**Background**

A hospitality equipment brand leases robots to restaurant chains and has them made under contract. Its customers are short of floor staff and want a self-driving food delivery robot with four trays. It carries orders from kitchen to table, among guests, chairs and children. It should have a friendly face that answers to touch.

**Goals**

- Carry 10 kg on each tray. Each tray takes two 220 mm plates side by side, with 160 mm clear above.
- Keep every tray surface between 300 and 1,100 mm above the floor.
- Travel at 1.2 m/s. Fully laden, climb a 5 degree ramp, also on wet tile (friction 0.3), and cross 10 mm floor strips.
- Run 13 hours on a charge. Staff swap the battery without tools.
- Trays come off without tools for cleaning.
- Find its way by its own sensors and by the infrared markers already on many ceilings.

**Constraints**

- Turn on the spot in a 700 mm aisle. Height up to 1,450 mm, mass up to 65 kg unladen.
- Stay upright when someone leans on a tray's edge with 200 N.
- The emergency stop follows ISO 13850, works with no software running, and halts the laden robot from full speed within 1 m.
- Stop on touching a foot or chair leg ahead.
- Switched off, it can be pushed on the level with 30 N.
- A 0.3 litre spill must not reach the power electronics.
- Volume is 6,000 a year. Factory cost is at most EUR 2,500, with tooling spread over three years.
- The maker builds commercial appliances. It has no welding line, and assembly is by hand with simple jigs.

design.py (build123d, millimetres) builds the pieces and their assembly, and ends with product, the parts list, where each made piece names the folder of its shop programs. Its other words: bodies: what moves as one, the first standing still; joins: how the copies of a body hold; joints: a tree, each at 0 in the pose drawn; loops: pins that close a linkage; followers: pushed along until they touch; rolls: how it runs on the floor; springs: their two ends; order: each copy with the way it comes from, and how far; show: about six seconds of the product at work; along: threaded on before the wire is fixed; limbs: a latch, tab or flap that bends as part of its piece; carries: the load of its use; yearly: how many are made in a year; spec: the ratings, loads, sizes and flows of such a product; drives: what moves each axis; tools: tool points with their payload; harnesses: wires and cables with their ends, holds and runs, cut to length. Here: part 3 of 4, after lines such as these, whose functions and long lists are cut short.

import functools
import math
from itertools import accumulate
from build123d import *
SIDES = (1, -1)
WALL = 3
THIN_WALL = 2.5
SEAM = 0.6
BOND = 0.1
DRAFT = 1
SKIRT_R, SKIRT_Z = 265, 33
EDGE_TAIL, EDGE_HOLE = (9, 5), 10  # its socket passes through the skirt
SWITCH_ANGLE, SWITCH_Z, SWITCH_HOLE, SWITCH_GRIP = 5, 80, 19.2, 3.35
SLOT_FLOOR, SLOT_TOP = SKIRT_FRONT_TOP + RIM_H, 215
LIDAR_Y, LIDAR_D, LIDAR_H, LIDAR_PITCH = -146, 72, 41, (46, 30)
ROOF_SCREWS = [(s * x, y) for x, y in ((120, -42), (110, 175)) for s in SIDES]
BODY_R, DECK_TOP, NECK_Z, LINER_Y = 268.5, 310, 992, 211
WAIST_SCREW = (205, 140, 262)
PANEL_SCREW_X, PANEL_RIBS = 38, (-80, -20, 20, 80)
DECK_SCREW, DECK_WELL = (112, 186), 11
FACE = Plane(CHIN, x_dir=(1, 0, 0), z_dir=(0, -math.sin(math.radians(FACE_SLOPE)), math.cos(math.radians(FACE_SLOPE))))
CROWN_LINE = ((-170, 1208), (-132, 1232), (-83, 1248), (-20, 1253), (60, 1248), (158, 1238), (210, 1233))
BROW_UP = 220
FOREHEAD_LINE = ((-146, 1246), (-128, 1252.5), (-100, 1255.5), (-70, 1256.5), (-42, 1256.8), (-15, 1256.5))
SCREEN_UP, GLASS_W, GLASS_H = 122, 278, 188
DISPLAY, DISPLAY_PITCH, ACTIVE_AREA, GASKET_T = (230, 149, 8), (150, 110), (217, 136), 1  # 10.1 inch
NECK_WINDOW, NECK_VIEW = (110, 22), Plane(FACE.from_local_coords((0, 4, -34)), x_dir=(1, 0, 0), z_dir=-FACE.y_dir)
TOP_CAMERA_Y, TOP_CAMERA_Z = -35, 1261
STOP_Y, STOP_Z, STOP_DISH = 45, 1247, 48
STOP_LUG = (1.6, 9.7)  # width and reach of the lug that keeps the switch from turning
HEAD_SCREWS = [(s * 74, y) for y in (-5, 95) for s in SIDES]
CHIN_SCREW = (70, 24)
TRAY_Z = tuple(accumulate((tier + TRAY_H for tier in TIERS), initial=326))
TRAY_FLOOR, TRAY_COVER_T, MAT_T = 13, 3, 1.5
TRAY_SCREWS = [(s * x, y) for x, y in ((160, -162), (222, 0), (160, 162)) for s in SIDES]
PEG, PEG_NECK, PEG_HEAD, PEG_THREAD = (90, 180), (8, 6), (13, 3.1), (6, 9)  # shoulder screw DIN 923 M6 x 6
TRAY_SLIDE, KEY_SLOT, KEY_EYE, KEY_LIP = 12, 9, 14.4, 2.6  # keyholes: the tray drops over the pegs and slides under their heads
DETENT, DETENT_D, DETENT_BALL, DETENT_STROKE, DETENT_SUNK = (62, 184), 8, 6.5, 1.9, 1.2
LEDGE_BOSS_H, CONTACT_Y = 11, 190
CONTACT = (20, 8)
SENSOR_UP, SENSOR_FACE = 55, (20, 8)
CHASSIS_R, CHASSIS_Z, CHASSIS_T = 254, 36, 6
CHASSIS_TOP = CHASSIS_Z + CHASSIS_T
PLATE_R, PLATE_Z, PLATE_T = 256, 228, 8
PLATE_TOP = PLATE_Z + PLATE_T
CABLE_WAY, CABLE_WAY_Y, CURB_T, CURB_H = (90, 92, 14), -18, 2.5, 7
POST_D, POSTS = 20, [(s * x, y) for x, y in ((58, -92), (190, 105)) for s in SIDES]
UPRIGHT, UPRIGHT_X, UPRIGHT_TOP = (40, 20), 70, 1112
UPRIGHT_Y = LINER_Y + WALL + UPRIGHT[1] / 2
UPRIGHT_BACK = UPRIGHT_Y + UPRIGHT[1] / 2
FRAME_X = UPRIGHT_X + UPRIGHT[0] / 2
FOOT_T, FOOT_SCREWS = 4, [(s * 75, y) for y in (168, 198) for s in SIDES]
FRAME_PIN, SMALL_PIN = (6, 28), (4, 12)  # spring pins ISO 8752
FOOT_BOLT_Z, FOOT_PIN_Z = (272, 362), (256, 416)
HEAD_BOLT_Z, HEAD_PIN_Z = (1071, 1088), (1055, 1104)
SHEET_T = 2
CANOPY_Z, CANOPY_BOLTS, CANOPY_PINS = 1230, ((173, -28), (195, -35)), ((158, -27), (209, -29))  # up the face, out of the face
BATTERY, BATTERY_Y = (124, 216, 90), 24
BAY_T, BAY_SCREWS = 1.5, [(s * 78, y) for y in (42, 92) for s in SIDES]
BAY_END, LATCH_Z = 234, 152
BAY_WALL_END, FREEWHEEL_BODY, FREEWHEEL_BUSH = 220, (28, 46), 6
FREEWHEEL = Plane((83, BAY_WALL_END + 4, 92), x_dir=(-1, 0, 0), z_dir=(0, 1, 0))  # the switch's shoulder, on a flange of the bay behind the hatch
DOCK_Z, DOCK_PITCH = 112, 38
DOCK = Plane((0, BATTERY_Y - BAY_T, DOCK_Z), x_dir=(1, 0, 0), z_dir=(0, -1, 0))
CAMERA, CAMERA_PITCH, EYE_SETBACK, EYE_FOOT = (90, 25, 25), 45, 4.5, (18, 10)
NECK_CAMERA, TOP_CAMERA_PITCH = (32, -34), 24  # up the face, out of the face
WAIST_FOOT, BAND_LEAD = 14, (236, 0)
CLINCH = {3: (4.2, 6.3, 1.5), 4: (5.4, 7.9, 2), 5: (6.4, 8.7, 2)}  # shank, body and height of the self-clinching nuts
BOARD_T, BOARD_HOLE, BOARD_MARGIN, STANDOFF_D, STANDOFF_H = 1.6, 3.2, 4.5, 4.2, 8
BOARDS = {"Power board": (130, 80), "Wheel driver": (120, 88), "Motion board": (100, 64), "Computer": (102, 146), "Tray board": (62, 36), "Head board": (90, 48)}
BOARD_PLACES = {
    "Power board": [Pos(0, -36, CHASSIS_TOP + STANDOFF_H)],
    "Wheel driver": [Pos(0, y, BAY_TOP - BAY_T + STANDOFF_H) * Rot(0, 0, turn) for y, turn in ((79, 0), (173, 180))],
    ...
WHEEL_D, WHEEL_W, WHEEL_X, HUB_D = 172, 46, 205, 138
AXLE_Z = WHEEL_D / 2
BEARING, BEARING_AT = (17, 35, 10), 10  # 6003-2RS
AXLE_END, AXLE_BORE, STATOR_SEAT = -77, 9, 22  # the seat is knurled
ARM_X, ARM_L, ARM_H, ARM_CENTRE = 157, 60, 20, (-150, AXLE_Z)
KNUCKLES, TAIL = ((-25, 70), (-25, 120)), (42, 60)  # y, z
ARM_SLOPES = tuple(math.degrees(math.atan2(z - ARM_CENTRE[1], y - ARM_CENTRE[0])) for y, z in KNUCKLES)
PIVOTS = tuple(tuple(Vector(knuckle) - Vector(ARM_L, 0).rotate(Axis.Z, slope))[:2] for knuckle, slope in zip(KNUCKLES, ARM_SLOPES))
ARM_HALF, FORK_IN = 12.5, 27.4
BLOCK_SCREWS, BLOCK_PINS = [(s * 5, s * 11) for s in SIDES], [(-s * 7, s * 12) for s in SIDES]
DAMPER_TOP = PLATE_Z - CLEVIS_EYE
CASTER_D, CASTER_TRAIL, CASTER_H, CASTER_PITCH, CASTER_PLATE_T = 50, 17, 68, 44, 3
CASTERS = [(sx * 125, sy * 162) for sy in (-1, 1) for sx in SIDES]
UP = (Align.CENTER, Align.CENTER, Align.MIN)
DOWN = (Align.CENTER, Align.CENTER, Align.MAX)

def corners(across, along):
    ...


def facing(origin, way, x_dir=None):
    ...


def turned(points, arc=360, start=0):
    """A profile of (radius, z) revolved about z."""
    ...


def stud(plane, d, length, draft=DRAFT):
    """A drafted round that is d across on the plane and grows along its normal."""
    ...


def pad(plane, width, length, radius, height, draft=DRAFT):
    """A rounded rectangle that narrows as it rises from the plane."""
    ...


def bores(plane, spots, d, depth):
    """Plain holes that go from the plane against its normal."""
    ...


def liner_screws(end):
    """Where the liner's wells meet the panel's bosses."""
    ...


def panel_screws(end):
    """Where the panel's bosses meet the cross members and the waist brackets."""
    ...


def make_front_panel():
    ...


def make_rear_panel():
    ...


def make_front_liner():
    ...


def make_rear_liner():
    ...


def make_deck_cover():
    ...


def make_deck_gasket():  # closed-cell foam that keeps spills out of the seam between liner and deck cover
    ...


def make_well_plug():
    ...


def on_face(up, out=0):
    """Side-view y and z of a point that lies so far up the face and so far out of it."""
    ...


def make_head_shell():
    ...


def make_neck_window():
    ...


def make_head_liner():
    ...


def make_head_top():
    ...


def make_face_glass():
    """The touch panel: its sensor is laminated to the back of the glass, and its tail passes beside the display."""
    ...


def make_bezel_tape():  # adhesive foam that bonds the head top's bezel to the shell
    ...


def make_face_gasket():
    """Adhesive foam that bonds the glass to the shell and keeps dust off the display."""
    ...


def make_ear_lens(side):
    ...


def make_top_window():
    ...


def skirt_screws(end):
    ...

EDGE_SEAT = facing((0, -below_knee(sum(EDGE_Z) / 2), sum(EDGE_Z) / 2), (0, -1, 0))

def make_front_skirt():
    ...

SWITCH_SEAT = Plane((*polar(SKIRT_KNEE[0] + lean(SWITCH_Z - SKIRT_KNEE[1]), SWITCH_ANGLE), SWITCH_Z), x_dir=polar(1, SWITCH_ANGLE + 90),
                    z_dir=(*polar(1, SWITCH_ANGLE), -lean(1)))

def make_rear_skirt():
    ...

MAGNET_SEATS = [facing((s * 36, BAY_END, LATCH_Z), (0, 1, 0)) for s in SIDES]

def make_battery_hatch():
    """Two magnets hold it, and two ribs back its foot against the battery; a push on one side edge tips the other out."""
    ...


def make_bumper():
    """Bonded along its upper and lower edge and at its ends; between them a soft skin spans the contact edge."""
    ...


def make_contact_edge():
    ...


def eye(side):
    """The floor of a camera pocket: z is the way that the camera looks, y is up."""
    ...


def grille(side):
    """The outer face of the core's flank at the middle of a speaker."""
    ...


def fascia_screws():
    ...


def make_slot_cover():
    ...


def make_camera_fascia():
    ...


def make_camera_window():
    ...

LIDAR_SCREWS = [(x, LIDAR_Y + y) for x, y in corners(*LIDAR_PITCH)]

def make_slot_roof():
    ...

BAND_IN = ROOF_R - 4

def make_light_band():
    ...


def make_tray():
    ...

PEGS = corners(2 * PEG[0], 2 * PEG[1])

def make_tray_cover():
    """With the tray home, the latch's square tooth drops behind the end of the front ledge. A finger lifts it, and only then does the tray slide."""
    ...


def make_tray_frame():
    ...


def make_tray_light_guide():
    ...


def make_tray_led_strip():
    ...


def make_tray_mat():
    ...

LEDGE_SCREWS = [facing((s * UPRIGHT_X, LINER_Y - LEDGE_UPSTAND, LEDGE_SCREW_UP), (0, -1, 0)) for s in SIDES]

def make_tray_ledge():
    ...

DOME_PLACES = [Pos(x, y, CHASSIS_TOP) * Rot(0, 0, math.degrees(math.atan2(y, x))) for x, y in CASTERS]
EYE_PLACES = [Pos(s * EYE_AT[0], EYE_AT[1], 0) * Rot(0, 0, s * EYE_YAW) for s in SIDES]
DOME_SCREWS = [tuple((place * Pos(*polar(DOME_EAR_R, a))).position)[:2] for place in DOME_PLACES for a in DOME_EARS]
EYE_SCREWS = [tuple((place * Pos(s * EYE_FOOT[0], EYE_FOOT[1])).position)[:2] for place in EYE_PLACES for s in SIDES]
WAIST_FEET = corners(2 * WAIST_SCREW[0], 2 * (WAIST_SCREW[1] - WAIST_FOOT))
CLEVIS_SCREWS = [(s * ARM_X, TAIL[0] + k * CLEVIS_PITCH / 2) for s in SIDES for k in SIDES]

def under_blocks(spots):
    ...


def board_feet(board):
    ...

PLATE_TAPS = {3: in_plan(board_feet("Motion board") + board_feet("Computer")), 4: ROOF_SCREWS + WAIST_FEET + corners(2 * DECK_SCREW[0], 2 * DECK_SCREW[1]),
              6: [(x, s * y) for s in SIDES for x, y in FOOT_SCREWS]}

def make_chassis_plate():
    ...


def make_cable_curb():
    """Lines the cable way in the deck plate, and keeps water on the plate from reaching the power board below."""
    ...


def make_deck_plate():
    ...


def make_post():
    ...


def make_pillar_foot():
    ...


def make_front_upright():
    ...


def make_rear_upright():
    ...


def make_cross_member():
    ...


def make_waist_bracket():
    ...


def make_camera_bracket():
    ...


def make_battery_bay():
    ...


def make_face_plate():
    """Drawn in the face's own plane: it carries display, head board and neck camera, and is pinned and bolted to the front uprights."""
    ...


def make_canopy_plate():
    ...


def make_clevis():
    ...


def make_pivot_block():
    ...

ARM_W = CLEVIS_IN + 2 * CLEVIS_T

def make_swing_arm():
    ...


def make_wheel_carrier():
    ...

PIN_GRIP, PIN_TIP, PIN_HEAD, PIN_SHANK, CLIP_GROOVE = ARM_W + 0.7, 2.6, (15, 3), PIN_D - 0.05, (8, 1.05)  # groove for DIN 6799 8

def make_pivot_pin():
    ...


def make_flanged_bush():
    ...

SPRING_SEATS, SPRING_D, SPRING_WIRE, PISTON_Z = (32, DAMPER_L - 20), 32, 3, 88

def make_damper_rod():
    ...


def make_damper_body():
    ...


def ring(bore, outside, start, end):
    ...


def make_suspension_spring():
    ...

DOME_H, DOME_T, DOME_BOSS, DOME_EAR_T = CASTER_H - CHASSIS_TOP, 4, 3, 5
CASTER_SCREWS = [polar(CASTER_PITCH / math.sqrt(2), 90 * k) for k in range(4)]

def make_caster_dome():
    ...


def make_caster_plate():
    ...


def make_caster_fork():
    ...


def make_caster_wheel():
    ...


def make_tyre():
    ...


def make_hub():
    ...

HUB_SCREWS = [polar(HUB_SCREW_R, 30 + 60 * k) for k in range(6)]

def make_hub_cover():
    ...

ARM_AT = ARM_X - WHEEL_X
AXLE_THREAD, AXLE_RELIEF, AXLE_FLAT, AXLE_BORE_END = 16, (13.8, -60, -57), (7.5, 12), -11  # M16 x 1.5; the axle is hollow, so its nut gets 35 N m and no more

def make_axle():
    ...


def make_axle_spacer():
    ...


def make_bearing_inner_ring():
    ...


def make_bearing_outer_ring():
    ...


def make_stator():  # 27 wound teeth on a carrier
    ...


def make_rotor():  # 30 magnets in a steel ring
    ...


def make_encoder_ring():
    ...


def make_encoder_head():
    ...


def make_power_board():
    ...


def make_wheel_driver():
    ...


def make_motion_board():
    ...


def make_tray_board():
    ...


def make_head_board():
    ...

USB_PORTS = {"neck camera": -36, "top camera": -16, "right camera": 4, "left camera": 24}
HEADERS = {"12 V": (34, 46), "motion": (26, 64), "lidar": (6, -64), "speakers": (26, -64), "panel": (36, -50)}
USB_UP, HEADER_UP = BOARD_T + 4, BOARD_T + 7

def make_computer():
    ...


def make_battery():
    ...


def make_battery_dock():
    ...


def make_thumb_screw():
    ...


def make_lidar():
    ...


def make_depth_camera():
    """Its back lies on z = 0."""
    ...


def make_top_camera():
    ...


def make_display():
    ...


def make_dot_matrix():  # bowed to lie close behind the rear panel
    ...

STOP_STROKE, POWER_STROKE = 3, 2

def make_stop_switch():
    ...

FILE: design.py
def make_stop_button():
    with BuildPart() as part:
        add(turned([(0, -6), (5, -6), (5, 6), (15, 7), (15, 13), (0, 15)]))
        fillet(part.edges().filter_by(GeomType.CIRCLE).sort_by(Axis.Z)[-1], 2.5)
    return part.part


def make_stop_label():  # the yellow ground that ISO 13850 asks for behind the red button
    return ring(22.6, STOP_DISH - 1, 0, 0.5)


def make_power_switch():
    with BuildPart() as part:
        add(turned([(0, -24), (8, -24), (8, -14), (9.5, -14), (9.5, 0), (12.5, 0), (11.5, 2), (8.05, 2), (8.05, -4 - POWER_STROKE), (0, -4 - POWER_STROKE)]))
    return part.part


def make_power_button():
    return turned([(0, -4), (8, -4), (8, 1.5), (7.5, 2.5), (0, 2.5)])


SPINDLE_D, SPINDLE_FLAT, SPINDLE_ENDS, KNOB_GRIP = 6, 1.5, (-10, 16), 0.06


def make_freewheel_switch():
    r, length, bore = FREEWHEEL_BODY[0] / 2, FREEWHEEL_BODY[1], SPINDLE_D / 2 + 0.05
    with BuildPart() as part:
        add(turned([(0, -length), (r, -length), (r, 0), (8, 0), (8, FREEWHEEL_BUSH), (bore, FREEWHEEL_BUSH), (bore, SPINDLE_ENDS[0]), (0, SPINDLE_ENDS[0])]))
        with Locations((0, STOP_LUG[1])):
            Box(STOP_LUG[0], 2, BAY_T - 0.2, align=(Align.CENTER, Align.MAX, Align.MIN))
    return part.part


def make_freewheel_spindle(d=SPINDLE_D):
    with BuildPart() as part:
        add(bores(Plane.XY.offset(SPINDLE_ENDS[1]), [(0, 0)], d, SPINDLE_ENDS[1] - SPINDLE_ENDS[0]))
        chamfer(part.edges().sort_by(Axis.Z)[-1], 0.5)
        with Locations((0, -SPINDLE_FLAT, FREEWHEEL_BUSH)):
            Box(SPINDLE_D, SPINDLE_D, SPINDLE_ENDS[1], align=(Align.CENTER, Align.MAX, Align.MIN), mode=Mode.SUBTRACT)
    return part.part


def make_freewheel_knob():
    foot = Plane.XY.offset(FREEWHEEL_BUSH + 0.5)
    with BuildPart() as part:
        add([stud(foot, 20, 3, -DRAFT), pad(foot, 10, 18, 4, 12, 3)])
        add(make_freewheel_spindle(SPINDLE_D - KNOB_GRIP), mode=Mode.SUBTRACT)
    return part.part


def make_speaker():
    with BuildPart() as part:
        with BuildSketch():
            RectangleRounded(78, 38, 4)
        extrude(amount=-15)
        with BuildSketch():
            SlotOverall(66, 28)
        extrude(amount=-2, mode=Mode.SUBTRACT)
    return part.part


def make_band_led_strip():
    with BuildPart() as part:
        add(turned([(BAND_IN - 9, 0), (BAND_IN - 1, 0), (BAND_IN - 1, 2), (BAND_IN - 9, 2)], 340, 10))
    return part.part


def make_ear_lamp():
    with BuildPart() as part:
        Box(14, 8, 1.6, align=UP)
        Box(5, 5, 3.2, align=UP)
    return part.part


def make_touch_foil():
    with BuildPart() as part:
        Box(24, 12, 0.4, align=UP)
    return part.part


def make_tray_sensor():  # stands on the tray board, with its filter glass flush in the liner
    with BuildPart() as part:
        with BuildSketch():
            SlotOverall(*SENSOR_FACE)
        extrude(amount=UPRIGHT_BACK + SHEET_T - STANDOFF_H - BOARD_T - LINER_Y)
        chamfer(part.edges().group_by(Axis.Z)[-1], 0.5)
    return part.part


def make_tray_contact():
    with BuildPart() as part:
        with BuildSketch():
            RectangleRounded(*CONTACT, 2)
        extrude(amount=8)
    return part.part


def make_ledge_contact():
    with BuildPart() as part:
        with BuildSketch():
            RectangleRounded(*CONTACT, 2)
        extrude(amount=-11)
    return part.part


def make_tray_peg():
    (neck, rise), (head, high), (d, length) = PEG_NECK, PEG_HEAD, PEG_THREAD
    top = rise + high
    with BuildPart() as part:
        add(turned([(0, -length), (d / 2 - 0.6, -length), (d / 2, 0.6 - length), (d / 2, 0), (neck / 2, 0), (neck / 2, rise), (head / 2, rise),
                    (head / 2, top - 0.8), (head / 2 - 0.8, top), (0, top)]))
        with Locations((0, 0, top)):
            Box(1.6, head, 3, mode=Mode.SUBTRACT)
    return part.part


DETENT_COLLAR = 1.1


def make_detent_sleeve():  # its collar lies on z = 0
    r, bore = DETENT_D / 2, DETENT_BALL / 2 + 0.05
    return turned([(0, -7.9), (r - 0.3, -7.9), (r + 0.04, -7), (r + 0.04, 0), (r + 0.25, 0), (r + 0.25, DETENT_COLLAR), (bore, DETENT_COLLAR),
                   (bore, DETENT_COLLAR - DETENT_BALL), (0, DETENT_COLLAR - DETENT_BALL)])


def make_detent_ball():
    with BuildPart() as part:
        with Locations((0, 0, DETENT_COLLAR + DETENT_STROKE - DETENT_BALL / 2)):
            Sphere(DETENT_BALL / 2)
    return part.part


def make_axle_grommet():
    with BuildPart() as part:
        add(turned([(2.5, -4), (4, -4), (6, -1.5), (6, 0), (AXLE_BORE / 2 + 0.15, 0), (AXLE_BORE / 2 + 0.15, 7), (4, 8), (2.5, 8)]))
    return part.part


def make_tie_mount():
    with BuildPart() as part:
        Box(19, 19, 1.5, align=UP)
        Box(6, 11, 5, align=UP)
        with Locations((0, 0, 1.5)):
            Box(8, 6, 2, align=UP, mode=Mode.SUBTRACT)
    return part.part


# ---------------------------------------------------------------- standard parts

def hexagon(across_flats, start, end):
    with BuildPart() as part:
        with BuildSketch(Plane.XY.offset(start)):
            RegularPolygon(across_flats / 2, 6, major_radius=False)
        extrude(amount=end - start)
    return part.part


# head diameter, head height, key
HEADS = {"ISO4762": {3: (5.5, 3, 2.5), 4: (7, 4, 3), 5: (8.5, 5, 4), 6: (10, 6, 5)}, "ISO7380": {4: (7.6, 2.2, 2.5), 5: (9.5, 2.75, 3)},
         "ISO7045": {3: (5.6, 2.4, 0)}, "TAPPING": {2.9: (5.5, 2.4, 0), 3.5: (6.6, 2.9, 0)}, "ISO10642": {5: (11.2, 3.1, 3)}, "ISO4026": {6: (6, 0, 3)}}


def screw_sizes(name):
    standard, size = name.split()
    return standard, *(float(v) for v in size.lstrip("M").split("x"))


def make_screw(name):
    standard, d, length = screw_sizes(name)
    head, high, key = HEADS[standard][d]
    tip = [(0, -length), (0.1 * d, -length), (d / 2, 0.8 * d - length)] if standard == "TAPPING" else [(0, -length), (0.38 * d, -length), (d / 2, 0.12 * d - length)]
    crown = {"ISO4762": [(d / 2, 0), (head / 2, 0), (head / 2, 0.9 * high), (0.45 * head, high), (0, high)],
             "ISO10642": [(d / 2, -high), (head / 2, 0), (0, 0)], "ISO4026": [(d / 2, 0), (0, 0)]}
    shape = crown.get(standard, [(d / 2, 0), (head / 2, 0), (head / 2, 0.3 * high), (0.42 * head, 0.7 * high), (0.26 * head, high), (0, high)])
    top = shape[-1][1]
    with BuildPart() as part:
        add(turned(tip + shape))
        if key:
            add(hexagon(key, top - 0.6 * key, top), mode=Mode.SUBTRACT)
        else:
            with Locations((0, 0, top)):
                for angle in (0, 90):
                    Box(0.48 * head, 0.7, high, rotation=(0, 0, angle), mode=Mode.SUBTRACT)
    return part.part


def make_nut(d, across_flats, high):
    with BuildPart() as part:
        add(hexagon(across_flats, 0, high))
        Hole(d / 2)
    return part.part


def make_clinch_nut(d):
    with BuildPart() as part:
        add([ring(d, CLINCH[d][0], -0.9, 0), ring(d, CLINCH[d][1], 0, CLINCH[d][2])])
    return part.part


def make_clinch_standoff():
    return ring(3, STANDOFF_D, 0, STANDOFF_H)


def make_hex_standoff():
    with BuildPart() as part:
        add(hexagon(5.5, 0, STANDOFF_H))
        Cylinder(1.5, 5.5, align=DOWN)
        add(bores(Plane.XY.offset(STANDOFF_H), [(0, 0)], 3, 6), mode=Mode.SUBTRACT)
    return part.part


def make_spring_pin(d, length):
    with BuildPart() as part:
        add(ring(0.6 * d, d, -length, 0))
        chamfer(part.edges().filter_by(GeomType.CIRCLE).sort_by(SortBy.RADIUS)[-2:], d / 10)
        Box(d, d / 10, 2 * length, align=(Align.MIN, Align.CENTER, Align.CENTER), mode=Mode.SUBTRACT)
    return part.part


def make_e_clip():
    with BuildPart() as part:
        add(ring(CLIP_GROOVE[0], 16, 0, 1))
        Box(10, 6.8, 1, align=(Align.MIN, Align.CENTER, Align.MIN), mode=Mode.SUBTRACT)
    return part.part


def make_magnet():
    with BuildPart() as part:
        Cylinder(6, 3, align=UP)
    return part.part


# ---------------------------------------------------------------- where the copies go

def at(plane, spots=((0, 0),)):
    return [Location(plane) * Pos(*spot) for spot in spots]


def from_above(z, spots):
    return [Pos(x, y, z) for x, y in spots]


def from_below(z, spots):
    return [Pos(x, y, z) * FLIP for x, y in spots]


FLIP = Rot(180, 0, 0)
ENDS = [Rot(0, 0, 180), Rot(0, 0, 0)]  # front pillar, rear pillar
ON_FACE = Location(FACE)
WHEELS = [Location(Plane((s * WHEEL_X, 0, AXLE_Z), x_dir=(0, s, 0), z_dir=(s, 0, 0))) for s in SIDES]
BEARINGS = [wheel * Pos(0, 0, z) for wheel in WHEELS for z in (-BEARING_AT - BEARING[2], BEARING_AT)]
DAMPERS = [Pos(s * ARM_X, *TAIL) for s in SIDES]
ARMS = [Pos(s * ARM_X, *pivot) * Rot(slope, 0, 0) * Pos(0, ARM_L / 2) for s in SIDES for pivot, slope in zip(PIVOTS, ARM_SLOPES)]
BUSHED_EYES = (*PIVOTS, *KNUCKLES, TAIL)
PINNED_EYES = (*BUSHED_EYES, (TAIL[0], DAMPER_TOP))
PINS = [Location(facing((s * (ARM_X - ARM_W / 2), y, z), (-s, 0, 0), (0, 0, -1))) for s in SIDES for y, z in PINNED_EYES]
BUSHES = [Location(facing((s * ARM_X + k * ARM_HALF, y, z), (k, 0, 0))) for s in SIDES for k in SIDES for y, z in BUSHED_EYES]
CASTER_PLATES = [dome * Pos(0, 0, DOME_H) for dome in DOME_PLACES]
TRAYS = [Pos(0, 0, z) for z in TRAY_Z]
DETENTS = [ENDS[0] * tray * Pos(*DETENT, -DETENT_SUNK) for tray in TRAYS]
UPRIGHTS = [[Pos(s * UPRIGHT_X, end * UPRIGHT_Y) * Rot(0, 0, 90 - 90 * s) for s in SIDES] for end in (-1, 1)]
CROSS_MEMBERS = [end * Location(facing((0, UPRIGHT_BACK + SHEET_T, z + SENSOR_UP), (0, -1, 0))) for end in ENDS for z in TRAY_Z]
CAMERAS = [*[Location(eye(s).offset(-EYE_SETBACK - CAMERA[2])) for s in SIDES], ON_FACE * Pos(0, *NECK_CAMERA) * Rot(90, 0, 0)]
SPEAKERS = [Location(grille(s).offset(-WALL - BOND)) for s in SIDES]
EAR_LAMPS = [Pos(s * 136, *CROWN_LINE[2]) * Rot(10.5, 0, 0) * Pos(0, 0, BOND) for s in SIDES]
TOUCH_FOILS = [*[ON_FACE * Pos(s * 126, BROW_UP - 8, WALL - THIN_WALL - BOND) * FLIP for s in SIDES],
               Pos(0, FOREHEAD_LINE[2][0], FOREHEAD_LINE[2][1] - THIN_WALL - BOND) * Rot(182.6, 0, 0)]
MATRIX = Pos(0, UPRIGHT_BACK + SHEET_T, TRAY_Z[-1] + SENSOR_UP) * Rot(-90, 0, 0)
POWER_SWITCH = Location(SWITCH_SEAT)
STOP = Pos(0, STOP_Y, STOP_Z)
TIE_MOUNTS = {  # by the piece that they stick to, and by the cable that they hold
    "Deck plate-1": {name: Pos(x, y, PLATE_TOP) * Rot(0, 0, turn) for name, x, y, turn in (
        ("loom", -24, -112, 0), ("tray bus", 18, 150, 0), ("band", 135, 36, 60), ("head", 62, -20, 0), ("lidar", -90, -128, 60))},
    "Chassis plate-1": {"switch": Pos(100, 60, CHASSIS_TOP), "switch corner": Pos(192, 130, CHASSIS_TOP) * Rot(0, 0, 90), "bumper": Pos(0, -160, CHASSIS_TOP)},
    "Battery bay-1": {name: Location(facing(place, way)) for k, s in enumerate(SIDES, 1) for name, place, way in (
        (f"motor {k}", (s * (BATTERY[0] / 2 + 1 + BAY_T), 62, 104), (s, 0, 0)), (f"supply {k}", (s * 37, BATTERY_Y - BAY_T, DOCK_Z + 6), (0, -1, 0)),
        (f"brake {k}", (BATTERY[0] / 2 + 1 + BAY_T, 160 - s * 35, 120), (1, 0, 0)))},
    "Slot roof-1": {"bus": Pos(8, 100, SLOT_TOP) * FLIP},
    "Canopy plate-1": {"stop": Pos(-30, -54, CANOPY_Z - SHEET_T) * FLIP}}
TIES = {name: place for mounts in TIE_MOUNTS.values() for name, place in mounts.items()}
CAMERA_SCREWS = [[camera * Pos(s * CAMERA_PITCH / 2, 0, -SHEET_T) * FLIP for s in SIDES] for camera in CAMERAS]


def from_the_sides(x, spots):
    return [Location(facing((s * x, y, z), (s, 0, 0))) for s in SIDES for y, z in spots]


def board_screws(board):
    return [foot * Pos(0, 0, BOARD_T) for foot in board_feet(board)]


def board_standoffs(board):
    return [foot * Pos(0, 0, -STANDOFF_H) for foot in board_feet(board)]


def into_bosses(seats, grip):
    return [Location(seat.reverse().offset(grip)) for seat in seats]

# Each fastener, what it is bought as, and its places by use; z points to the side that it comes from.
# Screws that go into metal, and the tray pegs, are bought with a locking patch to DIN 267-28
FASTENERS = {
    "Screw M3x6": ("ISO7045 M3x6", {
        **{board: board_screws(board) for board in BOARDS}, "left camera": CAMERA_SCREWS[0], "right camera": CAMERA_SCREWS[1], "neck camera": CAMERA_SCREWS[2],
        "top camera": from_below(CANOPY_Z - SHEET_T, [(s * TOP_CAMERA_PITCH / 2, TOP_CAMERA_Y) for s in SIDES]),
        "display": [ON_FACE * Pos(x, SCREEN_UP + up, -DISPLAY[2] - SHEET_T) * FLIP for x, up in corners(*DISPLAY_PITCH)],
        "dock": at(DOCK.offset(3), [(s * DOCK_PITCH / 2, 0) for s in SIDES])}),
    "Screw M3x10": ("ISO7045 M3x10", {f"hub {k}": [wheel * Pos(*spot, WHEEL_W / 2) for spot in HUB_SCREWS] for k, wheel in enumerate(WHEELS, 1)}),
    "Screw M3x25": ("ISO4762 M3x25", {"lidar": from_above(PLATE_TOP, LIDAR_SCREWS)}),
    "Screw M4x8": ("ISO7380 M4x8", {
        "bay": from_above(CHASSIS_TOP + BAY_T, BAY_SCREWS), "camera brackets": from_above(CHASSIS_TOP + SHEET_T, EYE_SCREWS),
        "front skirt": from_below(SKIRT_Z, skirt_screws(-1)), "rear skirt": from_below(SKIRT_Z, skirt_screws(1)),
        "waist brackets": from_above(PLATE_TOP + SHEET_T, WAIST_FEET), "matrix": [CROSS_MEMBERS[-1] * Pos(s * PANEL_SCREW_X, 0, SHEET_T) for s in SIDES],
        "chin": [ON_FACE * Pos(s * CHIN_SCREW[0], CHIN_SCREW[1], THIN_WALL - DISPLAY[2]) for s in SIDES]}),
    "Screw M4x10": ("ISO4762 M4x10", {"deck cover": from_above(PLATE_TOP + WALL, corners(2 * DECK_SCREW[0], 2 * DECK_SCREW[1]))}),
    "Screw M4x25": ("ISO4762 M4x25", {"slot cover": from_below(SLOT_TOP - WALL, ROOF_SCREWS)}),
    "Screw M5x10": ("ISO7380 M5x10", {
        "domes": from_above(CHASSIS_TOP + DOME_EAR_T, DOME_SCREWS),
        **{f"caster {k}": [plate * place for place in from_below(-CASTER_PLATE_T, CASTER_SCREWS)] for k, plate in enumerate(CASTER_PLATES, 1)},
        "cross members": [member * Pos(s * UPRIGHT_X, 0) * FLIP for member in CROSS_MEMBERS for s in SIDES],
        "canopy": from_the_sides(FRAME_X + 2 * SHEET_T, [on_face(*bolt) for bolt in CANOPY_BOLTS])}),
    "Screw M5x14": ("ISO7380 M5x14", {"clevises": from_above(PLATE_TOP, CLEVIS_SCREWS)}),
    "Screw M5x20": ("ISO10642 M5x20", {"ledges": [end * tray * Location(seat) for end in ENDS for tray in TRAYS for seat in LEDGE_SCREWS]}),
    "Screw M6x12": ("ISO4762 M6x12", {"feet": from_above(PLATE_TOP + FOOT_T, PLATE_TAPS[6])}),
    "Screw M6x20": ("ISO4762 M6x20", {"post feet": from_below(CHASSIS_Z, POSTS), "post heads": from_above(PLATE_TOP, POSTS),
                                      "pivot blocks": from_below(CHASSIS_Z, under_blocks(BLOCK_SCREWS))}),
    "Screw M6x30": ("ISO4762 M6x30", {"uprights": from_the_sides(FRAME_X + FOOT_T, [(end * UPRIGHT_Y, z) for end in SIDES for z in FOOT_BOLT_Z]),
                                      "face plate": from_the_sides(FRAME_X + SHEET_T, [(-UPRIGHT_Y, z) for z in HEAD_BOLT_Z])}),
    "Frame pin": ("spring pin ISO 8752 6 x 28", {"foot pins": from_the_sides(FRAME_X + FOOT_T, [(end * UPRIGHT_Y, z) for end in (-1, 1) for z in FOOT_PIN_Z]),
                                                 "head pins": from_the_sides(FRAME_X + SHEET_T + 1, [(-UPRIGHT_Y, z) for z in HEAD_PIN_Z])}),
    "Small pin": ("spring pin ISO 8752 4 x 12", {"block pins": from_below(CHASSIS_Z, under_blocks(BLOCK_PINS)),
                                                 "canopy pins": from_the_sides(FRAME_X + SHEET_T + SMALL_PIN[1] / 2, [on_face(*pin) for pin in CANOPY_PINS])}),
    "Set screw": ("ISO4026 M6x8", {f"axle {k}": [Pos(s * ARM_X, 0, AXLE_Z + AXLE_FLAT[0] + 8)] for k, s in enumerate(SIDES, 1)}),
    "Tray screw": ("TAPPING 2.9x8", {f"tray {k}": from_below(z + 2.7, TRAY_SCREWS) for k, z in enumerate(TRAY_Z, 1)}),
    "Shell screw": ("TAPPING 3.5x13", {
        "front panel": into_bosses(panel_screws(-1), SHEET_T), "rear panel": into_bosses(panel_screws(1), SHEET_T),
        "front liner": into_bosses(liner_screws(-1), THIN_WALL), "rear liner": into_bosses(liner_screws(1), THIN_WALL),
        "fascia": into_bosses(fascia_screws(), WALL), "head liner": from_below(CANOPY_Z - SHEET_T - THIN_WALL, HEAD_SCREWS)}),
    "Hex standoff": ("brass standoff M3 x 8, male-female", {f"{board} standoffs": board_standoffs(board) for board in ("Power board", "Motion board", "Computer")}),
    "Clinch standoff": ("STANDOFF M3x8", {f"{board} standoffs": board_standoffs(board) for board in ("Wheel driver", "Tray board", "Head board")}),
    "Clinch nut M3": ("CLINCH M3", {"dock nuts": at(DOCK.reverse().offset(BAY_T), [(s * DOCK_PITCH / 2, 0) for s in SIDES])}),
    "Clinch nut M4": ("CLINCH M4", {"chin nuts": [ON_FACE * Pos(s * CHIN_SCREW[0], CHIN_SCREW[1], -DISPLAY[2] - SHEET_T) * FLIP for s in SIDES]}),
    "Clinch nut M5": ("CLINCH M5", {"canopy nuts": [place * FLIP for place in from_the_sides(FRAME_X, [on_face(*bolt) for bolt in CANOPY_BOLTS])],
                                    "latch nut": at(facing((0, BAY_END - BAY_T, LATCH_Z), (0, -1, 0)))}),
}


def fitted(fastener, shape=None):
    name, uses = FASTENERS[fastener]
    return copies(shape or make_screw(name), [place for places in uses.values() for place in places])


def copies(piece, places):
    return [place * piece for place in places]


if __name__ == "__main__":
    assembly = Compound(children=[
        Pos(0, 0, CHASSIS_Z) * make_chassis_plate(),  # Chassis plate-1
        *copies(make_caster_dome(), DOME_PLACES),  # Caster dome
        *copies(make_caster_plate(), CASTER_PLATES),  # Caster plate
        *copies(make_caster_fork(), from_above(CASTER_H, CASTERS)),  # Caster fork
        *copies(make_caster_wheel(), [Pos(x, y + CASTER_TRAIL, CASTER_D / 2) * Rot(0, 90, 0) for x, y in CASTERS]),  # Caster wheel
        *copies(make_clevis(), from_below(PLATE_Z, [(s * ARM_X, TAIL[0]) for s in SIDES])),  # Clevis
        *copies(make_pivot_block(), from_above(CHASSIS_TOP, under_blocks([(0, 0)]))),  # Pivot block
        *copies(make_swing_arm(), ARMS),  # Swing arm
        *copies(make_wheel_carrier(), [Pos(s * ARM_X, 0, 0) for s in SIDES]),  # Wheel carrier
        *copies(make_flanged_bush(), BUSHES),  # Flanged bush
        *copies(make_pivot_pin(), PINS),  # Pivot pin
        *copies(make_e_clip(), [pin * Pos(0, 0, -PIN_GRIP - 1.025) for pin in PINS]),  # Circlip
        *copies(make_damper_rod(), DAMPERS),  # Damper rod
        *copies(make_damper_body(), DAMPERS),  # Damper body
        *copies(make_suspension_spring(), [damper * Pos(0, 0, SPRING_SEATS[0]) for damper in DAMPERS]),  # Suspension spring
        *copies(make_axle(), WHEELS),  # Axle
        *copies(make_axle_spacer(), [wheel * Pos(0, 0, ARM_AT + ARM_HALF) for wheel in WHEELS]),  # Axle spacer
        *copies(make_nut(AXLE_THREAD, 24, 14.8), [wheel * Pos(0, 0, ARM_AT - ARM_HALF) * FLIP for wheel in WHEELS]),  # Axle nut
        *copies(make_axle_grommet(), [wheel * Pos(0, 0, AXLE_END) for wheel in WHEELS]),  # Axle grommet
        *copies(make_stator(), WHEELS),  # Stator
        *copies(make_encoder_head(), WHEELS),  # Encoder head
        *copies(make_bearing_inner_ring(), BEARINGS),  # Bearing inner ring
        *copies(make_bearing_outer_ring(), BEARINGS),  # Bearing outer ring
        *copies(make_rotor(), WHEELS),  # Rotor
        *copies(make_encoder_ring(), WHEELS),  # Encoder ring
        *copies(make_hub(), WHEELS),  # Hub
        *copies(make_hub_cover(), WHEELS),  # Hub cover
        *copies(make_tyre(), WHEELS),  # Tyre
        make_battery_bay(),  # Battery bay-1
        Location(DOCK) * make_battery_dock(),  # Battery dock-1
        Location(FREEWHEEL) * make_freewheel_switch(),  # Freewheel switch-1
        Location(FREEWHEEL) * make_freewheel_spindle(),  # Freewheel spindle-1
        Location(FREEWHEEL) * make_freewheel_knob(),  # Freewheel knob-1
        Location(FREEWHEEL.offset(BAY_T)) * make_nut(16, 19, 3),  # Freewheel switch nut-1
        make_battery(),  # Battery-1
        Location(facing((0, BAY_END + 5, LATCH_Z), (0, 1, 0))) * make_thumb_screw(),  # Thumb screw-1
        *copies(make_camera_bracket(), EYE_PLACES),  # Camera bracket
        *copies(make_depth_camera(), CAMERAS),  # Depth camera
        *copies(make_post(), from_above(CHASSIS_TOP, POSTS)),  # Post
        Pos(0, 0, PLATE_Z) * make_deck_plate(),  # Deck plate-1
        Pos(0, CABLE_WAY_Y, PLATE_TOP) * make_cable_curb(),  # Cable curb-1
        *copies(make_power_board(), BOARD_PLACES["Power board"]),  # Power board
        *copies(make_wheel_driver(), BOARD_PLACES["Wheel driver"]),  # Wheel driver
        *copies(make_motion_board(), BOARD_PLACES["Motion board"]),  # Motion board
        *copies(make_computer(), BOARD_PLACES["Computer"]),  # Computer
        *copies(make_tray_board(), BOARD_PLACES["Tray board"]),  # Tray board
        *copies(make_tray_sensor(), [board * Pos(0, 0, BOARD_T) for board in BOARD_PLACES["Tray board"]]),  # Tray sensor
        *copies(make_head_board(), BOARD_PLACES["Head board"]),  # Head board
        *copies(make_tie_mount(), TIES.values()),  # Tie mount
        make_front_skirt(),  # Front skirt-1
        make_rear_skirt(),  # Rear skirt-1
        make_bumper(),  # Bumper-1
        make_contact_edge(),  # Contact edge-1
        make_battery_hatch(),  # Battery hatch-1
        *copies(make_magnet(), [Location(seat) for seat in MAGNET_SEATS]),  # Magnet
        POWER_SWITCH * make_power_switch(),  # Power switch-1
        POWER_SWITCH * make_power_button(),  # Power button-1
        POWER_SWITCH * Pos(0, 0, -SWITCH_GRIP) * FLIP * make_nut(19, 22, 3),  # Power switch nut-1
        make_slot_cover(),  # Slot cover-1
        make_camera_fascia(),  # Camera fascia-1
        *copies(make_camera_window(), [Location(eye(s).offset(-WALL - BOND)) for s in SIDES]),  # Camera window
        *copies(make_speaker(), SPEAKERS),  # Speaker
        Pos(0, LIDAR_Y, SLOT_TOP) * make_lidar(),  # Lidar-1
        make_slot_roof(),  # Slot roof-1
        *copies(make_light_band(), [Rot(0, 0, 90 * k) for k in range(4)]),  # Light band
        Pos(0, 0, SLOT_TOP + WALL + BOND) * make_band_led_strip(),  # Band LED strip-1
        *copies(make_pillar_foot(), ENDS),  # Pillar foot
        *copies(make_front_upright(), UPRIGHTS[0]),  # Front upright
        *copies(make_rear_upright(), UPRIGHTS[1]),  # Rear upright
        *copies(make_cross_member(), CROSS_MEMBERS),  # Cross member
        *copies(make_waist_bracket(), [end * Pos(s * WAIST_SCREW[0], WAIST_SCREW[1], PLATE_TOP) for end in ENDS for s in SIDES]),  # Waist bracket
        MATRIX * make_dot_matrix(),  # Dot matrix-1
        make_front_panel(),  # Front panel-1
        make_rear_panel(),  # Rear panel-1
        make_front_liner(),  # Front liner-1
        make_rear_liner(),  # Rear liner-1
        make_deck_cover(),  # Deck cover-1
        *copies(make_deck_gasket(), [end * Location(facing((0, LINER_Y, DECK_TOP - SEAM / 2), (0, -1, 0))) for end in ENDS]),  # Deck gasket
        *copies(make_well_plug(), from_above(DECK_TOP, corners(2 * DECK_SCREW[0], 2 * DECK_SCREW[1]))),  # Well plug
        ON_FACE * make_face_plate(),  # Face plate-1
        make_canopy_plate(),  # Canopy plate-1
        ON_FACE * Pos(0, SCREEN_UP, -DISPLAY[2]) * make_display(),  # Display-1
        Pos(0, TOP_CAMERA_Y, CANOPY_Z) * make_top_camera(),  # Top camera-1
        make_head_shell(),  # Head shell-1
        make_neck_window(),  # Neck window-1
        make_head_top(),  # Head top-1
        make_head_liner(),  # Head liner-1
        ON_FACE * make_face_gasket(),  # Face gasket-1
        ON_FACE * make_face_glass(),  # Face glass-1
        ON_FACE * make_bezel_tape(),  # Bezel tape-1
        make_ear_lens(1),  # Left ear lens-1
        make_ear_lens(-1),  # Right ear lens-1
        Pos(0, TOP_CAMERA_Y, TOP_CAMERA_Z) * make_top_window(),  # Top window-1
        *copies(make_ear_lamp(), EAR_LAMPS),  # Ear lamp
        *copies(make_touch_foil(), TOUCH_FOILS),  # Touch foil
        STOP * make_stop_label(),  # Stop label-1
        STOP * make_stop_switch(),  # Stop switch-1
        STOP * make_stop_button(),  # Stop button-1
        STOP * Pos(0, 0, -THIN_WALL) * FLIP * make_nut(16, 19, 3),  # Stop switch nut-1
        *copies(make_tray_ledge(), [end * tray for end in ENDS for tray in TRAYS]),  # Tray ledge
        *copies(make_ledge_contact(), [tray * Pos(0, CONTACT_Y) for tray in TRAYS]),  # Ledge contact
        *copies(make_tray(), TRAYS),  # Tray
        *copies(make_tray_cover(), TRAYS),  # Tray cover
        *copies(make_tray_frame(), [tray * Pos(0, 0, TRAY_COVER_T) for tray in TRAYS]),  # Tray frame
        *copies(make_tray_peg(), [end * tray * Pos(*spot) for end in ENDS for tray in TRAYS for spot in PEGS[:2]]),  # Tray peg
        *copies(make_detent_sleeve(), DETENTS),  # Detent sleeve
        *copies(make_detent_ball(), DETENTS),  # Detent ball
        *copies(make_tray_light_guide(), [tray * turn for tray in TRAYS for turn in ENDS]),  # Tray light guide
        *copies(make_tray_led_strip(), [tray * turn for tray in TRAYS for turn in ENDS]),  # Tray LED strip
        *copies(make_tray_contact(), [tray * Pos(0, CONTACT_Y) for tray in TRAYS]),  # Tray contact
        *copies(make_tray_mat(), [tray * Pos(0, 0, TRAY_FLOOR) for tray in TRAYS]),  # Tray mat
        *fitted("Screw M3x6"),  # Screw M3x6
        *fitted("Screw M3x10"),  # Screw M3x10
        *fitted("Screw M3x25"),  # Screw M3x25
        *fitted("Screw M4x8"),  # Screw M4x8
        *fitted("Screw M4x10"),  # Screw M4x10
        *fitted("Screw M4x25"),  # Screw M4x25
        *fitted("Screw M5x10"),  # Screw M5x10
        *fitted("Screw M5x14"),  # Screw M5x14
        *fitted("Screw M5x20"),  # Screw M5x20
        *fitted("Screw M6x12"),  # Screw M6x12
        *fitted("Screw M6x20"),  # Screw M6x20
        *fitted("Screw M6x30"),  # Screw M6x30
        *fitted("Frame pin", make_spring_pin(*FRAME_PIN)),  # Frame pin
        *fitted("Small pin", make_spring_pin(*SMALL_PIN)),  # Small pin
        *fitted("Set screw"),  # Set screw
        *fitted("Tray screw"),  # Tray screw
        *fitted("Shell screw"),  # Shell screw
        *fitted("Hex standoff", make_hex_standoff()),  # Hex standoff
        *fitted("Clinch standoff", make_clinch_standoff()),  # Clinch standoff
        *fitted("Clinch nut M3", make_clinch_nut(3)),  # Clinch nut M3
        *fitted("Clinch nut M4", make_clinch_nut(4)),  # Clinch nut M4
        *fitted("Clinch nut M5", make_clinch_nut(5)),  # Clinch nut M5
    ])


# ---------------------------------------------------------------- order of assembly

ABOVE, BELOW, FRONT, REAR = (0, 0, 1), (0, 0, -1), (0, -1, 0), (0, 1, 0)
HANDS = {1: "left", 2: "right"}


def numbered(piece, *numbers):
    return [f"{piece}-{k}" for k in numbers]


def every(piece, count):
    return numbered(piece, *range(1, count + 1))


def way_of(place, local=(0, 0, 1)):
    return tuple(round(v, 5) for v in (place * Pos(*local)).position - place.position)


def put(names, way=ABOVE, travel=60):
    return {"put": [names] if isinstance(names, str) else names, "from": list(way), "travel": travel}


def group(name, *steps):
    return {"group": name, "steps": list(steps)}


def used_for(use):
    """The fasteners of one use, as (copy, place)."""
    for piece, (_, uses) in FASTENERS.items():
        listed = [(purpose, place) for purpose, places in uses.items() for place in places]
        if use in uses:
            return [(f"{piece}-{k}", place) for k, (purpose, place) in enumerate(listed, 1) if purpose == use]


def names_for(use):
    return [name for name, _ in used_for(use)]


def tie_mount(name):
    return f"Tie mount-{list(TIES).index(name) + 1}"


def stick_mounts(carrier):
    return [put(tie_mount(name), way_of(place), 20) for name, place in TIE_MOUNTS[carrier].items()]


def fasten(use, travel=32, side=1):
    by_way = {}
    for name, place in used_for(use):
        by_way.setdefault(way_of(place, (0, 0, side)), []).append(name)
    return [put(names, way, travel) for way, names in by_way.items()]


def caster_steps(k):
    return [group(f"caster {k}", put(f"Caster dome-{k}"), put([f"Caster {part}-{k}" for part in ("plate", "fork", "wheel")], BELOW), *fasten(f"caster {k}")),
            put(f"@caster {k}")]


def bushes(k, eyes, faces=SIDES):
    """The bushes in these eyes of one side's linkage."""
    return [f"Flanged bush-{(2 * k - 2 + SIDES.index(face)) * len(BUSHED_EYES) + BUSHED_EYES.index(eye) + 1}" for face in faces for eye in eyes]


def pinned(k, eyes, pieces=("Pivot pin", "Circlip")):
    return [f"{piece}-{(k - 1) * len(PINNED_EYES) + PINNED_EYES.index(eye) + 1}" for piece in pieces for eye in eyes]


def drive_steps(k):
    out, inward = (SIDES[k - 1], 0, 0), (-SIDES[k - 1], 0, 0)
    bearing = lambda n: [f"Bearing inner ring-{n}", f"Bearing outer ring-{n}"]
    bush = lambda *eyes: [put(bushes(k, eyes, [face]), (face, 0, 0)) for face in SIDES]
    pin = lambda *eyes: [put(pinned(k, eyes, ["Pivot pin"]), inward), put(pinned(k, eyes, ["Circlip"]), ABOVE, 12)]
    return [
        group(f"stator {k}", put(f"Axle-{k}"), put(f"Stator-{k}", out), put(f"Encoder head-{k}", inward, 100), put(f"Axle grommet-{k}", inward)),
        group(f"hub cover {k}", put(f"Hub cover-{k}"), put(bearing(2 * k), inward)),
        group(f"wheel {k}", put(f"Hub-{k}"), put(f"Tyre-{k}", inward), put(bearing(2 * k - 1), out), put(f"Encoder ring-{k}", out), put(f"Rotor-{k}", out),
              put(f"@stator {k}", out, 120), put(f"@hub cover {k}", out), *fasten(f"hub {k}"), put(f"Axle spacer-{k}", inward, 70)),
        group(f"pivot block {k}", put(f"Pivot block-{k}"), *bush(*PIVOTS)),
        group(f"drive {k}", put(f"Wheel carrier-{k}"), *bush(*KNUCKLES, TAIL), put(numbered("Swing arm", 2 * k - 1, 2 * k), FRONT), *pin(*KNUCKLES),
              put(f"@pivot block {k}", FRONT), *pin(*PIVOTS), put([f"Damper rod-{k}", f"Suspension spring-{k}", f"Damper body-{k}"]), *pin(TAIL),
              put(f"Clevis-{k}"), *pin(PINNED_EYES[-1]), put(f"@wheel {k}", out, 90), put(f"Axle nut-{k}", inward), *fasten(f"axle {k}")),
        put(f"@drive {k}", ABOVE, 100)]


def ledge_steps(k, way, fitting):
    return [group(f"ledge {k}", put(f"Tray ledge-{k}"), put(numbered("Tray peg", 2 * k - 1, 2 * k)), fitting), put(f"@ledge {k}", way)]


def tray_steps(k):
    pair = (2 * k - 1, 2 * k)
    return [*[group(f"tray light {n}", put(f"Tray light guide-{n}"), put(f"Tray LED strip-{n}", (s, 0, 0))) for n, s in zip(pair, SIDES)],
            group(f"tray cover {k}", put(f"Tray cover-{k}"), put(f"Tray contact-{k}")),
            group(f"tray {k}", put(f"Tray-{k}"), put(f"Tray frame-{k}", BELOW), *[put(f"@tray light {n}", BELOW) for n in pair],
                  put(f"@tray cover {k}", BELOW), *fasten(f"tray {k}"), put(f"Tray mat-{k}")),
            {"put": [f"@tray {k}"], "path": [[TRAY_SLIDE, 0, 0], [0, 0, 30], [520, 0, 0]], "aside": {f"Detent ball-{k}": [0, 0, -DETENT_STROKE]}}]


BASE_ORDER = [
    put("Chassis plate-1"), *[step for k in range(1, 5) for step in caster_steps(k)], *fasten("domes"),
    *drive_steps(1), *drive_steps(2), *fasten("block pins"), *fasten("pivot blocks"),
    group("battery bay", put("Battery bay-1"), *fasten("Wheel driver standoffs", side=-1), *fasten("latch nut"), *fasten("dock nuts"),
          put("Battery dock-1", FRONT), *fasten("dock"), put(every("Wheel driver", 2)), *fasten("Wheel driver"), *stick_mounts("Battery bay-1"),
          put(["Freewheel switch-1", "Freewheel spindle-1"], FRONT, 25), put("Freewheel switch nut-1", REAR), put("Freewheel knob-1", REAR)),
    put("@battery bay", ABOVE, 200), *fasten("bay"),
    put(every("Camera bracket", 2)), *fasten("camera brackets"),
    put("Depth camera-1", way_of(CAMERAS[0])), *fasten("left camera"), put("Depth camera-2", way_of(CAMERAS[1])), *fasten("right camera"),
    *fasten("Power board standoffs"), put("Power board-1"), *fasten("Power board"), *stick_mounts("Chassis plate-1"),
    put(every("Post", 4)), *fasten("post feet"),
    group("roof", put("Slot roof-1"), *[put(band) for band in every("Light band", 4)], put("Band LED strip-1"), *stick_mounts("Slot roof-1")),
    group("fascia", put("Camera fascia-1"), *[put(f"Camera window-{k}", way_of(CAMERAS[k - 1], BELOW), 20) for k in HANDS]),
    group("slot cover", put("Slot cover-1"), *[{"put": [f"Speaker-{k}"], "path": [list(way_of(SPEAKERS[k - 1], (0, 0, -10))), [0, 0, -90]]} for k in HANDS],
          put("@fascia", FRONT), *fasten("fascia")),
    group("deck", put("Deck plate-1"), put("Cable curb-1"), put("@roof", BELOW), put("Lidar-1", BELOW), *fasten("lidar"),
          put("@slot cover", BELOW, 80), *fasten("slot cover")),
    put("@deck", ABOVE, 150), *fasten("post heads"), *fasten("clevises")]

PILLAR_ORDER = [
    put(every("Pillar foot", 2)), *fasten("feet"), put(every("Front upright", 2) + every("Rear upright", 2), ABOVE, 220), *fasten("foot pins"), *fasten("uprights"),
    put(every("Waist bracket", 4)), *fasten("waist brackets"), *stick_mounts("Deck plate-1"),
    put(every("Cross member", 4), FRONT),
    *[step for k in range(4) for step in (
        group(f"sensor carrier {k + 1}", put(f"Cross member-{k + 5}"), put(names_for("Tray board standoffs")[2 * k:2 * k + 2], REAR)), put(f"@sensor carrier {k + 1}", REAR))],
    *fasten("cross members"), put("Dot matrix-1", REAR), *fasten("matrix"),
    *[step for k in range(1, 5) for step in (group(f"tray board {k}", put(f"Tray board-{k}"), put(f"Tray sensor-{k}", FRONT)), put(f"@tray board {k}", FRONT))],
    *fasten("Tray board"),
    put("Front panel-1", FRONT, 300), *fasten("front panel"), put("Rear panel-1", REAR, 300), *fasten("rear panel"),
    *fasten("Motion board standoffs"), *fasten("Computer standoffs"), put("Motion board-1"), *fasten("Motion board"), put("Computer-1"), *fasten("Computer")]

HEAD_ORDER = [
    group("face", put("Face plate-1"), *fasten("Head board standoffs", side=-1), *fasten("chin nuts"), *fasten("canopy nuts"),
          put("Depth camera-3", way_of(CAMERAS[2])), *fasten("neck camera"), put("Display-1", FACE.z_dir), *fasten("display"),
          put("Head board-1", -FACE.z_dir), *fasten("Head board")),
    put("@face", ABOVE, 120), *fasten("head pins"), *fasten("face plate"),
    group("canopy", put("Canopy plate-1"), put("Top camera-1"), *fasten("top camera"), *stick_mounts("Canopy plate-1")),
    put("@canopy", REAR, 100), *fasten("canopy pins"), *fasten("canopy"),
    group("head shell", put("Head shell-1"), put("Neck window-1", NECK_VIEW.z_dir), put(every("Ear lamp", 2))),
    put("@head shell", FACE.z_dir, 300), *fasten("chin"),
    group("head top", put("Head top-1"), put(["Left ear lens-1", "Right ear lens-1", "Top window-1"]), put(every("Touch foil", 3), BELOW),
          put("Stop label-1"), put(["Stop switch-1", "Stop button-1"]), put("Stop switch nut-1", BELOW)),
    put("Bezel tape-1", FACE.z_dir), put("@head top", ABOVE, 220), put("Face gasket-1", FACE.z_dir), put("Face glass-1", FACE.z_dir)]

CLOSING_ORDER = [
    {"put": ["Head liner-1"], "path": [[0, 4, -0.5], [0, 21, -60], [400, 0, 0]]}, *fasten("head liner"),
    {"put": ["Front liner-1"], "path": [[0, 60, 0], [350, 0, 0]]}, *fasten("front liner"),
    {"put": ["Rear liner-1"], "path": [[0, -80, 0], [350, 0, 0]]}, *fasten("rear liner"),
    put("Deck gasket-1", REAR), put("Deck gasket-2", FRONT),
    {"put": ["Deck cover-1"], "path": [[0, 0, 90], [540, 0, 0]]}, *fasten("deck cover", 90), put(every("Well plug", 4)),
    *[step for k in range(1, 5) for step in ledge_steps(k, REAR, put([f"Detent sleeve-{k}", f"Detent ball-{k}"]))],
    *[step for k in range(1, 5) for step in ledge_steps(k + 4, FRONT, put(f"Ledge contact-{k}", BELOW))],
    *fasten("ledges", 90),
    group("front skirt", put("Front skirt-1"), put("Contact edge-1", FRONT, 220), put("Bumper-1", FRONT, 290)), put("@front skirt", BELOW, 160), *fasten("front skirt"),
    group("rear skirt", put("Rear skirt-1"), put(["Power switch-1", "Power button-1"], SWITCH_SEAT.z_dir), put("Power switch nut-1", -SWITCH_SEAT.z_dir)),
    put("@rear skirt", REAR, 300), *fasten("rear skirt"),
    put("Battery-1", REAR, 260), put("Thumb screw-1", REAR),
    group("hatch", put("Battery hatch-1"), put(every("Magnet", 2), FRONT)), put("@hatch", REAR),
    *[step for k in range(1, 5) for step in tray_steps(k)]]


# ---------------------------------------------------------------- wiring
#
# Rails    BAT   25.2 V 12 A  battery (29.4 V when full), through its dock and an AWG12 lead, to the power board's 20 A fuse
#          VM    25.2 V 2 x 5 A (2 x 15 A for a second); each wheel driver has a precharged 16 A relay, a 10 A fuse and an AWG16 lead of its own
#          +24V  25.2 V 2 A   through a 4 A fuse and the hold-on transistor to both converters
#          AUX   25.2 V 0.2 A from +24V through a resetting fuse: the stop loop with the brake relays' coils, and the drivers' controllers and encoders, which stay on in a stop
#          +12V  3 A          computer with display, cameras, lidar and speakers; coils of the supply relays
#          +5V   2.4 A        motion board; through a resetting fuse each: tray boards with sensors, lights and dot matrix; head board; band light
# Wheel motors; Halls, encoders, thermistors    wheel drivers J2; J3           Left motor, Right motor
# Wheel drivers                                 motion board J2, J3 (CAN, RUN) Left bus, Right bus
# Stop button                                   head board J2                  Stop, Front loom, Logic supply, Left bus, Right bus
# Freewheel switch                              wheel drivers J5               Left brake, Right brake
# Contact edge in the bumper                    motion board J1 (analogue)     Bumper lead, Logic supply
# Power button                                  power board J4                 Switch lead, Logic supply
# Battery gauge and charger interlock           power board J7                 Battery data, Logic supply
# Display (LVDS, 12 V) and touch panel (I2C)    computer's panel header        Front loom, Touch panel
# Four cameras                                  computer (USB)                 Front loom, Left camera, Right camera
# Lidar, speakers, motion board                 computer's headers             Lidar, Speakers, Host link
# Tray sensors, dot matrix                      motion board J6 (I2C)          Tray bus 1 to 5
# Tray lights                                   tray boards J3 (0.35 A fuse)   Ledge lead, Tray lead
# Touch electrodes, ear lamps                   head board J5, J3, J4          Touch, Left ear, Right ear
# Band light                                    motion board J7                Band light
# The stop button works without firmware. Its first contact (AUX to RUN) is the only feed of the brake relays' 24 V coils and, behind a diode, of the
# gate supplies. As it opens, or as any supply fails, the relays take each motor off its bridge within 20 ms and load it with three resistors: 120 N in
# all at 1.2 m/s. Half a second later a third relay shorts the windings. The laden robot stops in 0.6 m. The button's second contact (COIL to RETURN)
# drops the supply relays, as a plug in the charging socket does. There is no friction brake: on a 5 degree ramp the stopped robot creeps at 0.16 m/s.
# The freewheel switch behind the hatch opens both brake circuits and RUN: the robot then rolls with 11 to 19 N, with or without a battery, and cannot drive.
# If the contact edge closes or its loop breaks, the motion board calls for the same braking and drops the supply relays.
# The power button wakes the hold-on transistor, and HOLD from the motion board keeps it on. On a long press (KEY) or a low battery
# the computer shuts down first, and then HOLD is let go.

def socket(board, ref, **more):
    return {"board": board, "ref": ref, **more}


def spot(place, *local):
    return [round(v, 2) for v in (place * Pos(*local)).position]


def end_on(copy, by, place, at, out, row=(1, 0, 0), **more):
    return {"on": copy, "by": by, "at": spot(place, *at), "out": list(way_of(place, out)), "row": list(way_of(place, row)), **more}


def header(name, by, **more):
    return end_on("Computer-1", by, BOARD_PLACES["Computer"][0], (*HEADERS[name], HEADER_UP), ABOVE, **more)


def usb_port(name, **more):
    return end_on("Computer-1", "USB-A", BOARD_PLACES["Computer"][0], (BOARDS["Computer"][0] / 2, USB_PORTS[name], USB_UP), (1, 0, 0), (0, 1, 0), keyed="label", **more)


def usb_cable(start, end):
    return {"kind": "USB cable", "d": 3.5, "from": start, "to": end, "amps": 1}


def tied(name, bundle):
    return {"tie": tie_mount(name), "at": spot(TIES[name], 0, 0, 5.1 + bundle / 2), "along": list(way_of(TIES[name], (0, 1, 0)))}


COLOURS = {"GND": "black", "BAT": "red", "VM": "red", "+24V": "red", "+12V": "yellow", "+5V": "red", "+3V3": "orange"}
OTHER_AMPS = {"AUX": 0.2, "RUN": 0.2, "ARMED": 0.2, "REST": 3, "BRAKE": 3}
SIGNAL_COLOURS = ("white", "blue", "green", "grey", "violet", "brown", "pink", "yellow", "orange", "green")

def wires(size, start, end, nets, amps=0.1, first=1):
    """One wire a net, in the order of the pins; the rails and their returns carry the amps."""
    nets = nets.split()
    rails = [net.split("_")[0] for net in nets]
    return [[net, f"{start}.{first + k}", f"{end}.{k + 1}",
             f"{size} {COLOURS.get(rail, SIGNAL_COLOURS[k])}", amps if rail in COLOURS or len(nets) < 4 else OTHER_AMPS.get(rail, 0.07)]
            for k, (net, rail) in enumerate(zip(nets, rails))]


def harness(name, after, ends, runs, holds=None, **conductors):
    return {"name": name, "after": after, "ends": ends, "holds": holds or {}, "runs": runs, **conductors}


def link(name, after, start, end, way, size, nets, amps=0.1, holds=None):
    """A harness with two ends."""
    return harness(name, after, {"a": start, "b": end}, [{"via": ["a", *way, "b"], "cover": "twisted"}], holds, wires=wires(size, "a", "b", nets, amps))


POWER, MOTION, HEAD, HERE = "Power board-1", "Motion board-1", "Head board-1", Location()
IN_BASE, ON_DECK, IN_HEAD = names_for("post feet")[0], names_for("Computer")[0], "Face glass-1"
TRAY_BUS = "+5V GND SDA SCL"
STOP_LOOP = "AUX COIL RUN RETURN"  # the two circuits alternate, so that a short between neighbours trips the fuse and bridges no contact
HARNESSES = [
    link("Battery lead", IN_BASE, end_on("Battery dock-1", "lead", Location(DOCK), (0, 0, 6), ABOVE, pitch=7), socket(POWER, "J1"),
         [90, [-14, -10, 112], [-42, -19, 100]], "AWG12 silicone", "GND BAT", 12),
    link("Battery data", IN_BASE, end_on("Battery dock-1", "lead", Location(DOCK), (10, 0, 6), ABOVE, REAR, pitch=1.5), socket(POWER, "J7"),
         [105, [10, -20, 108], [3, -44, 85]], "AWG26", "LOCK_OUT BMS_TX BMS_RX LOCK_IN"),
    link("Switch lead", IN_BASE, socket(POWER, "J4"), end_on("Power switch-1", "JST XH 2", POWER_SWITCH, (8, 0, -19), (1, 0, 0), (0, 1, 0)),
         [120, [75, -15, 78], [96, 25, 52], "t", 135, [116, 94, 56], [162, 118, 58], "corner", 95, [228, 114, 68], "skirt", 48], "AWG22", "BUTTON GND", 0.01,
         {"t": tied("switch", 3), "corner": tied("switch corner", 3),
          "skirt": {"by": "tape", "on": "Rear skirt-1", "at": spot(Rot(0, 0, 13) * POWER_SWITCH, 0, 0, -WALL - 1.7),
                    "along": list(way_of(Rot(0, 0, 13) * POWER_SWITCH, (1, 0, 0))), "after": "@rear skirt"}}),
    link("Bumper lead", IN_BASE, socket(POWER, "J8"), end_on("Contact edge-1", "JST PH 2", Location(EDGE_SEAT), (0, 0, -EDGE_TAIL[1]), BELOW),
         [115, [0, -85, 78], "t", 120, [-14, -205, 78]], "AWG26", "BUMP GND", 0.01, {"t": tied("bumper", 2)}),
    link("Logic supply", IN_BASE, socket(POWER, "J6"), socket(MOTION, "J1", after=ON_DECK),
         [265, [26, -30, 130], [26, 5, 225], [25, 30, 272]], "AWG22", "AUX +5V GND GND COIL BMS_TX BMS_RX KEY HOLD BUMP", 2.4),
    link("Computer supply", IN_BASE, socket(POWER, "J5"), header("12 V", "JST XH 2", after=ON_DECK),
         [335, [-34, -36, 130], [-36, -8, 225], [-60, 25, 272], [-115, 44, 278]], "AWG22", "+12V GND", 2.9),
    link("Host link", ON_DECK, socket(MOTION, "J4"), header("motion", "JST PH 4"), [125, [-60, 73, 272], [-125, 66, 274]], "AWG26", "GND HOST_RX HOST_TX"),
    link("Lidar", ON_DECK, end_on("Lidar-1", "lead", HERE, (0, LIDAR_Y, SLOT_TOP), ABOVE, pitch=1.2), header("lidar", "JST GH 5"),
         [145, [-4, LIDAR_Y, 255], [-35, -146, 262], "t", 120, [-130, -102, 254], [-152, -76, 272]], "AWG28", "+5V GND LIDAR_TX LIDAR_RX LIDAR_RUN", 0.4, {"t": tied("lidar", 2)}),
    link("Band light", ON_DECK, end_on("Band LED strip-1", "lead", Rot(0, 0, 10), (BAND_IN - 5, 0, SLOT_TOP + WALL + 1.2), FRONT, pitch=2), socket(MOTION, "J7"),
         [170, [240, 14, 223], [*BAND_LEAD, 234], [210, 4, 250], "t", 125, [80, 72, 256], [55, 82, 270]], "AWG26", "+5V_BAND BAND", 0.5, {"t": tied("band", 2)}),
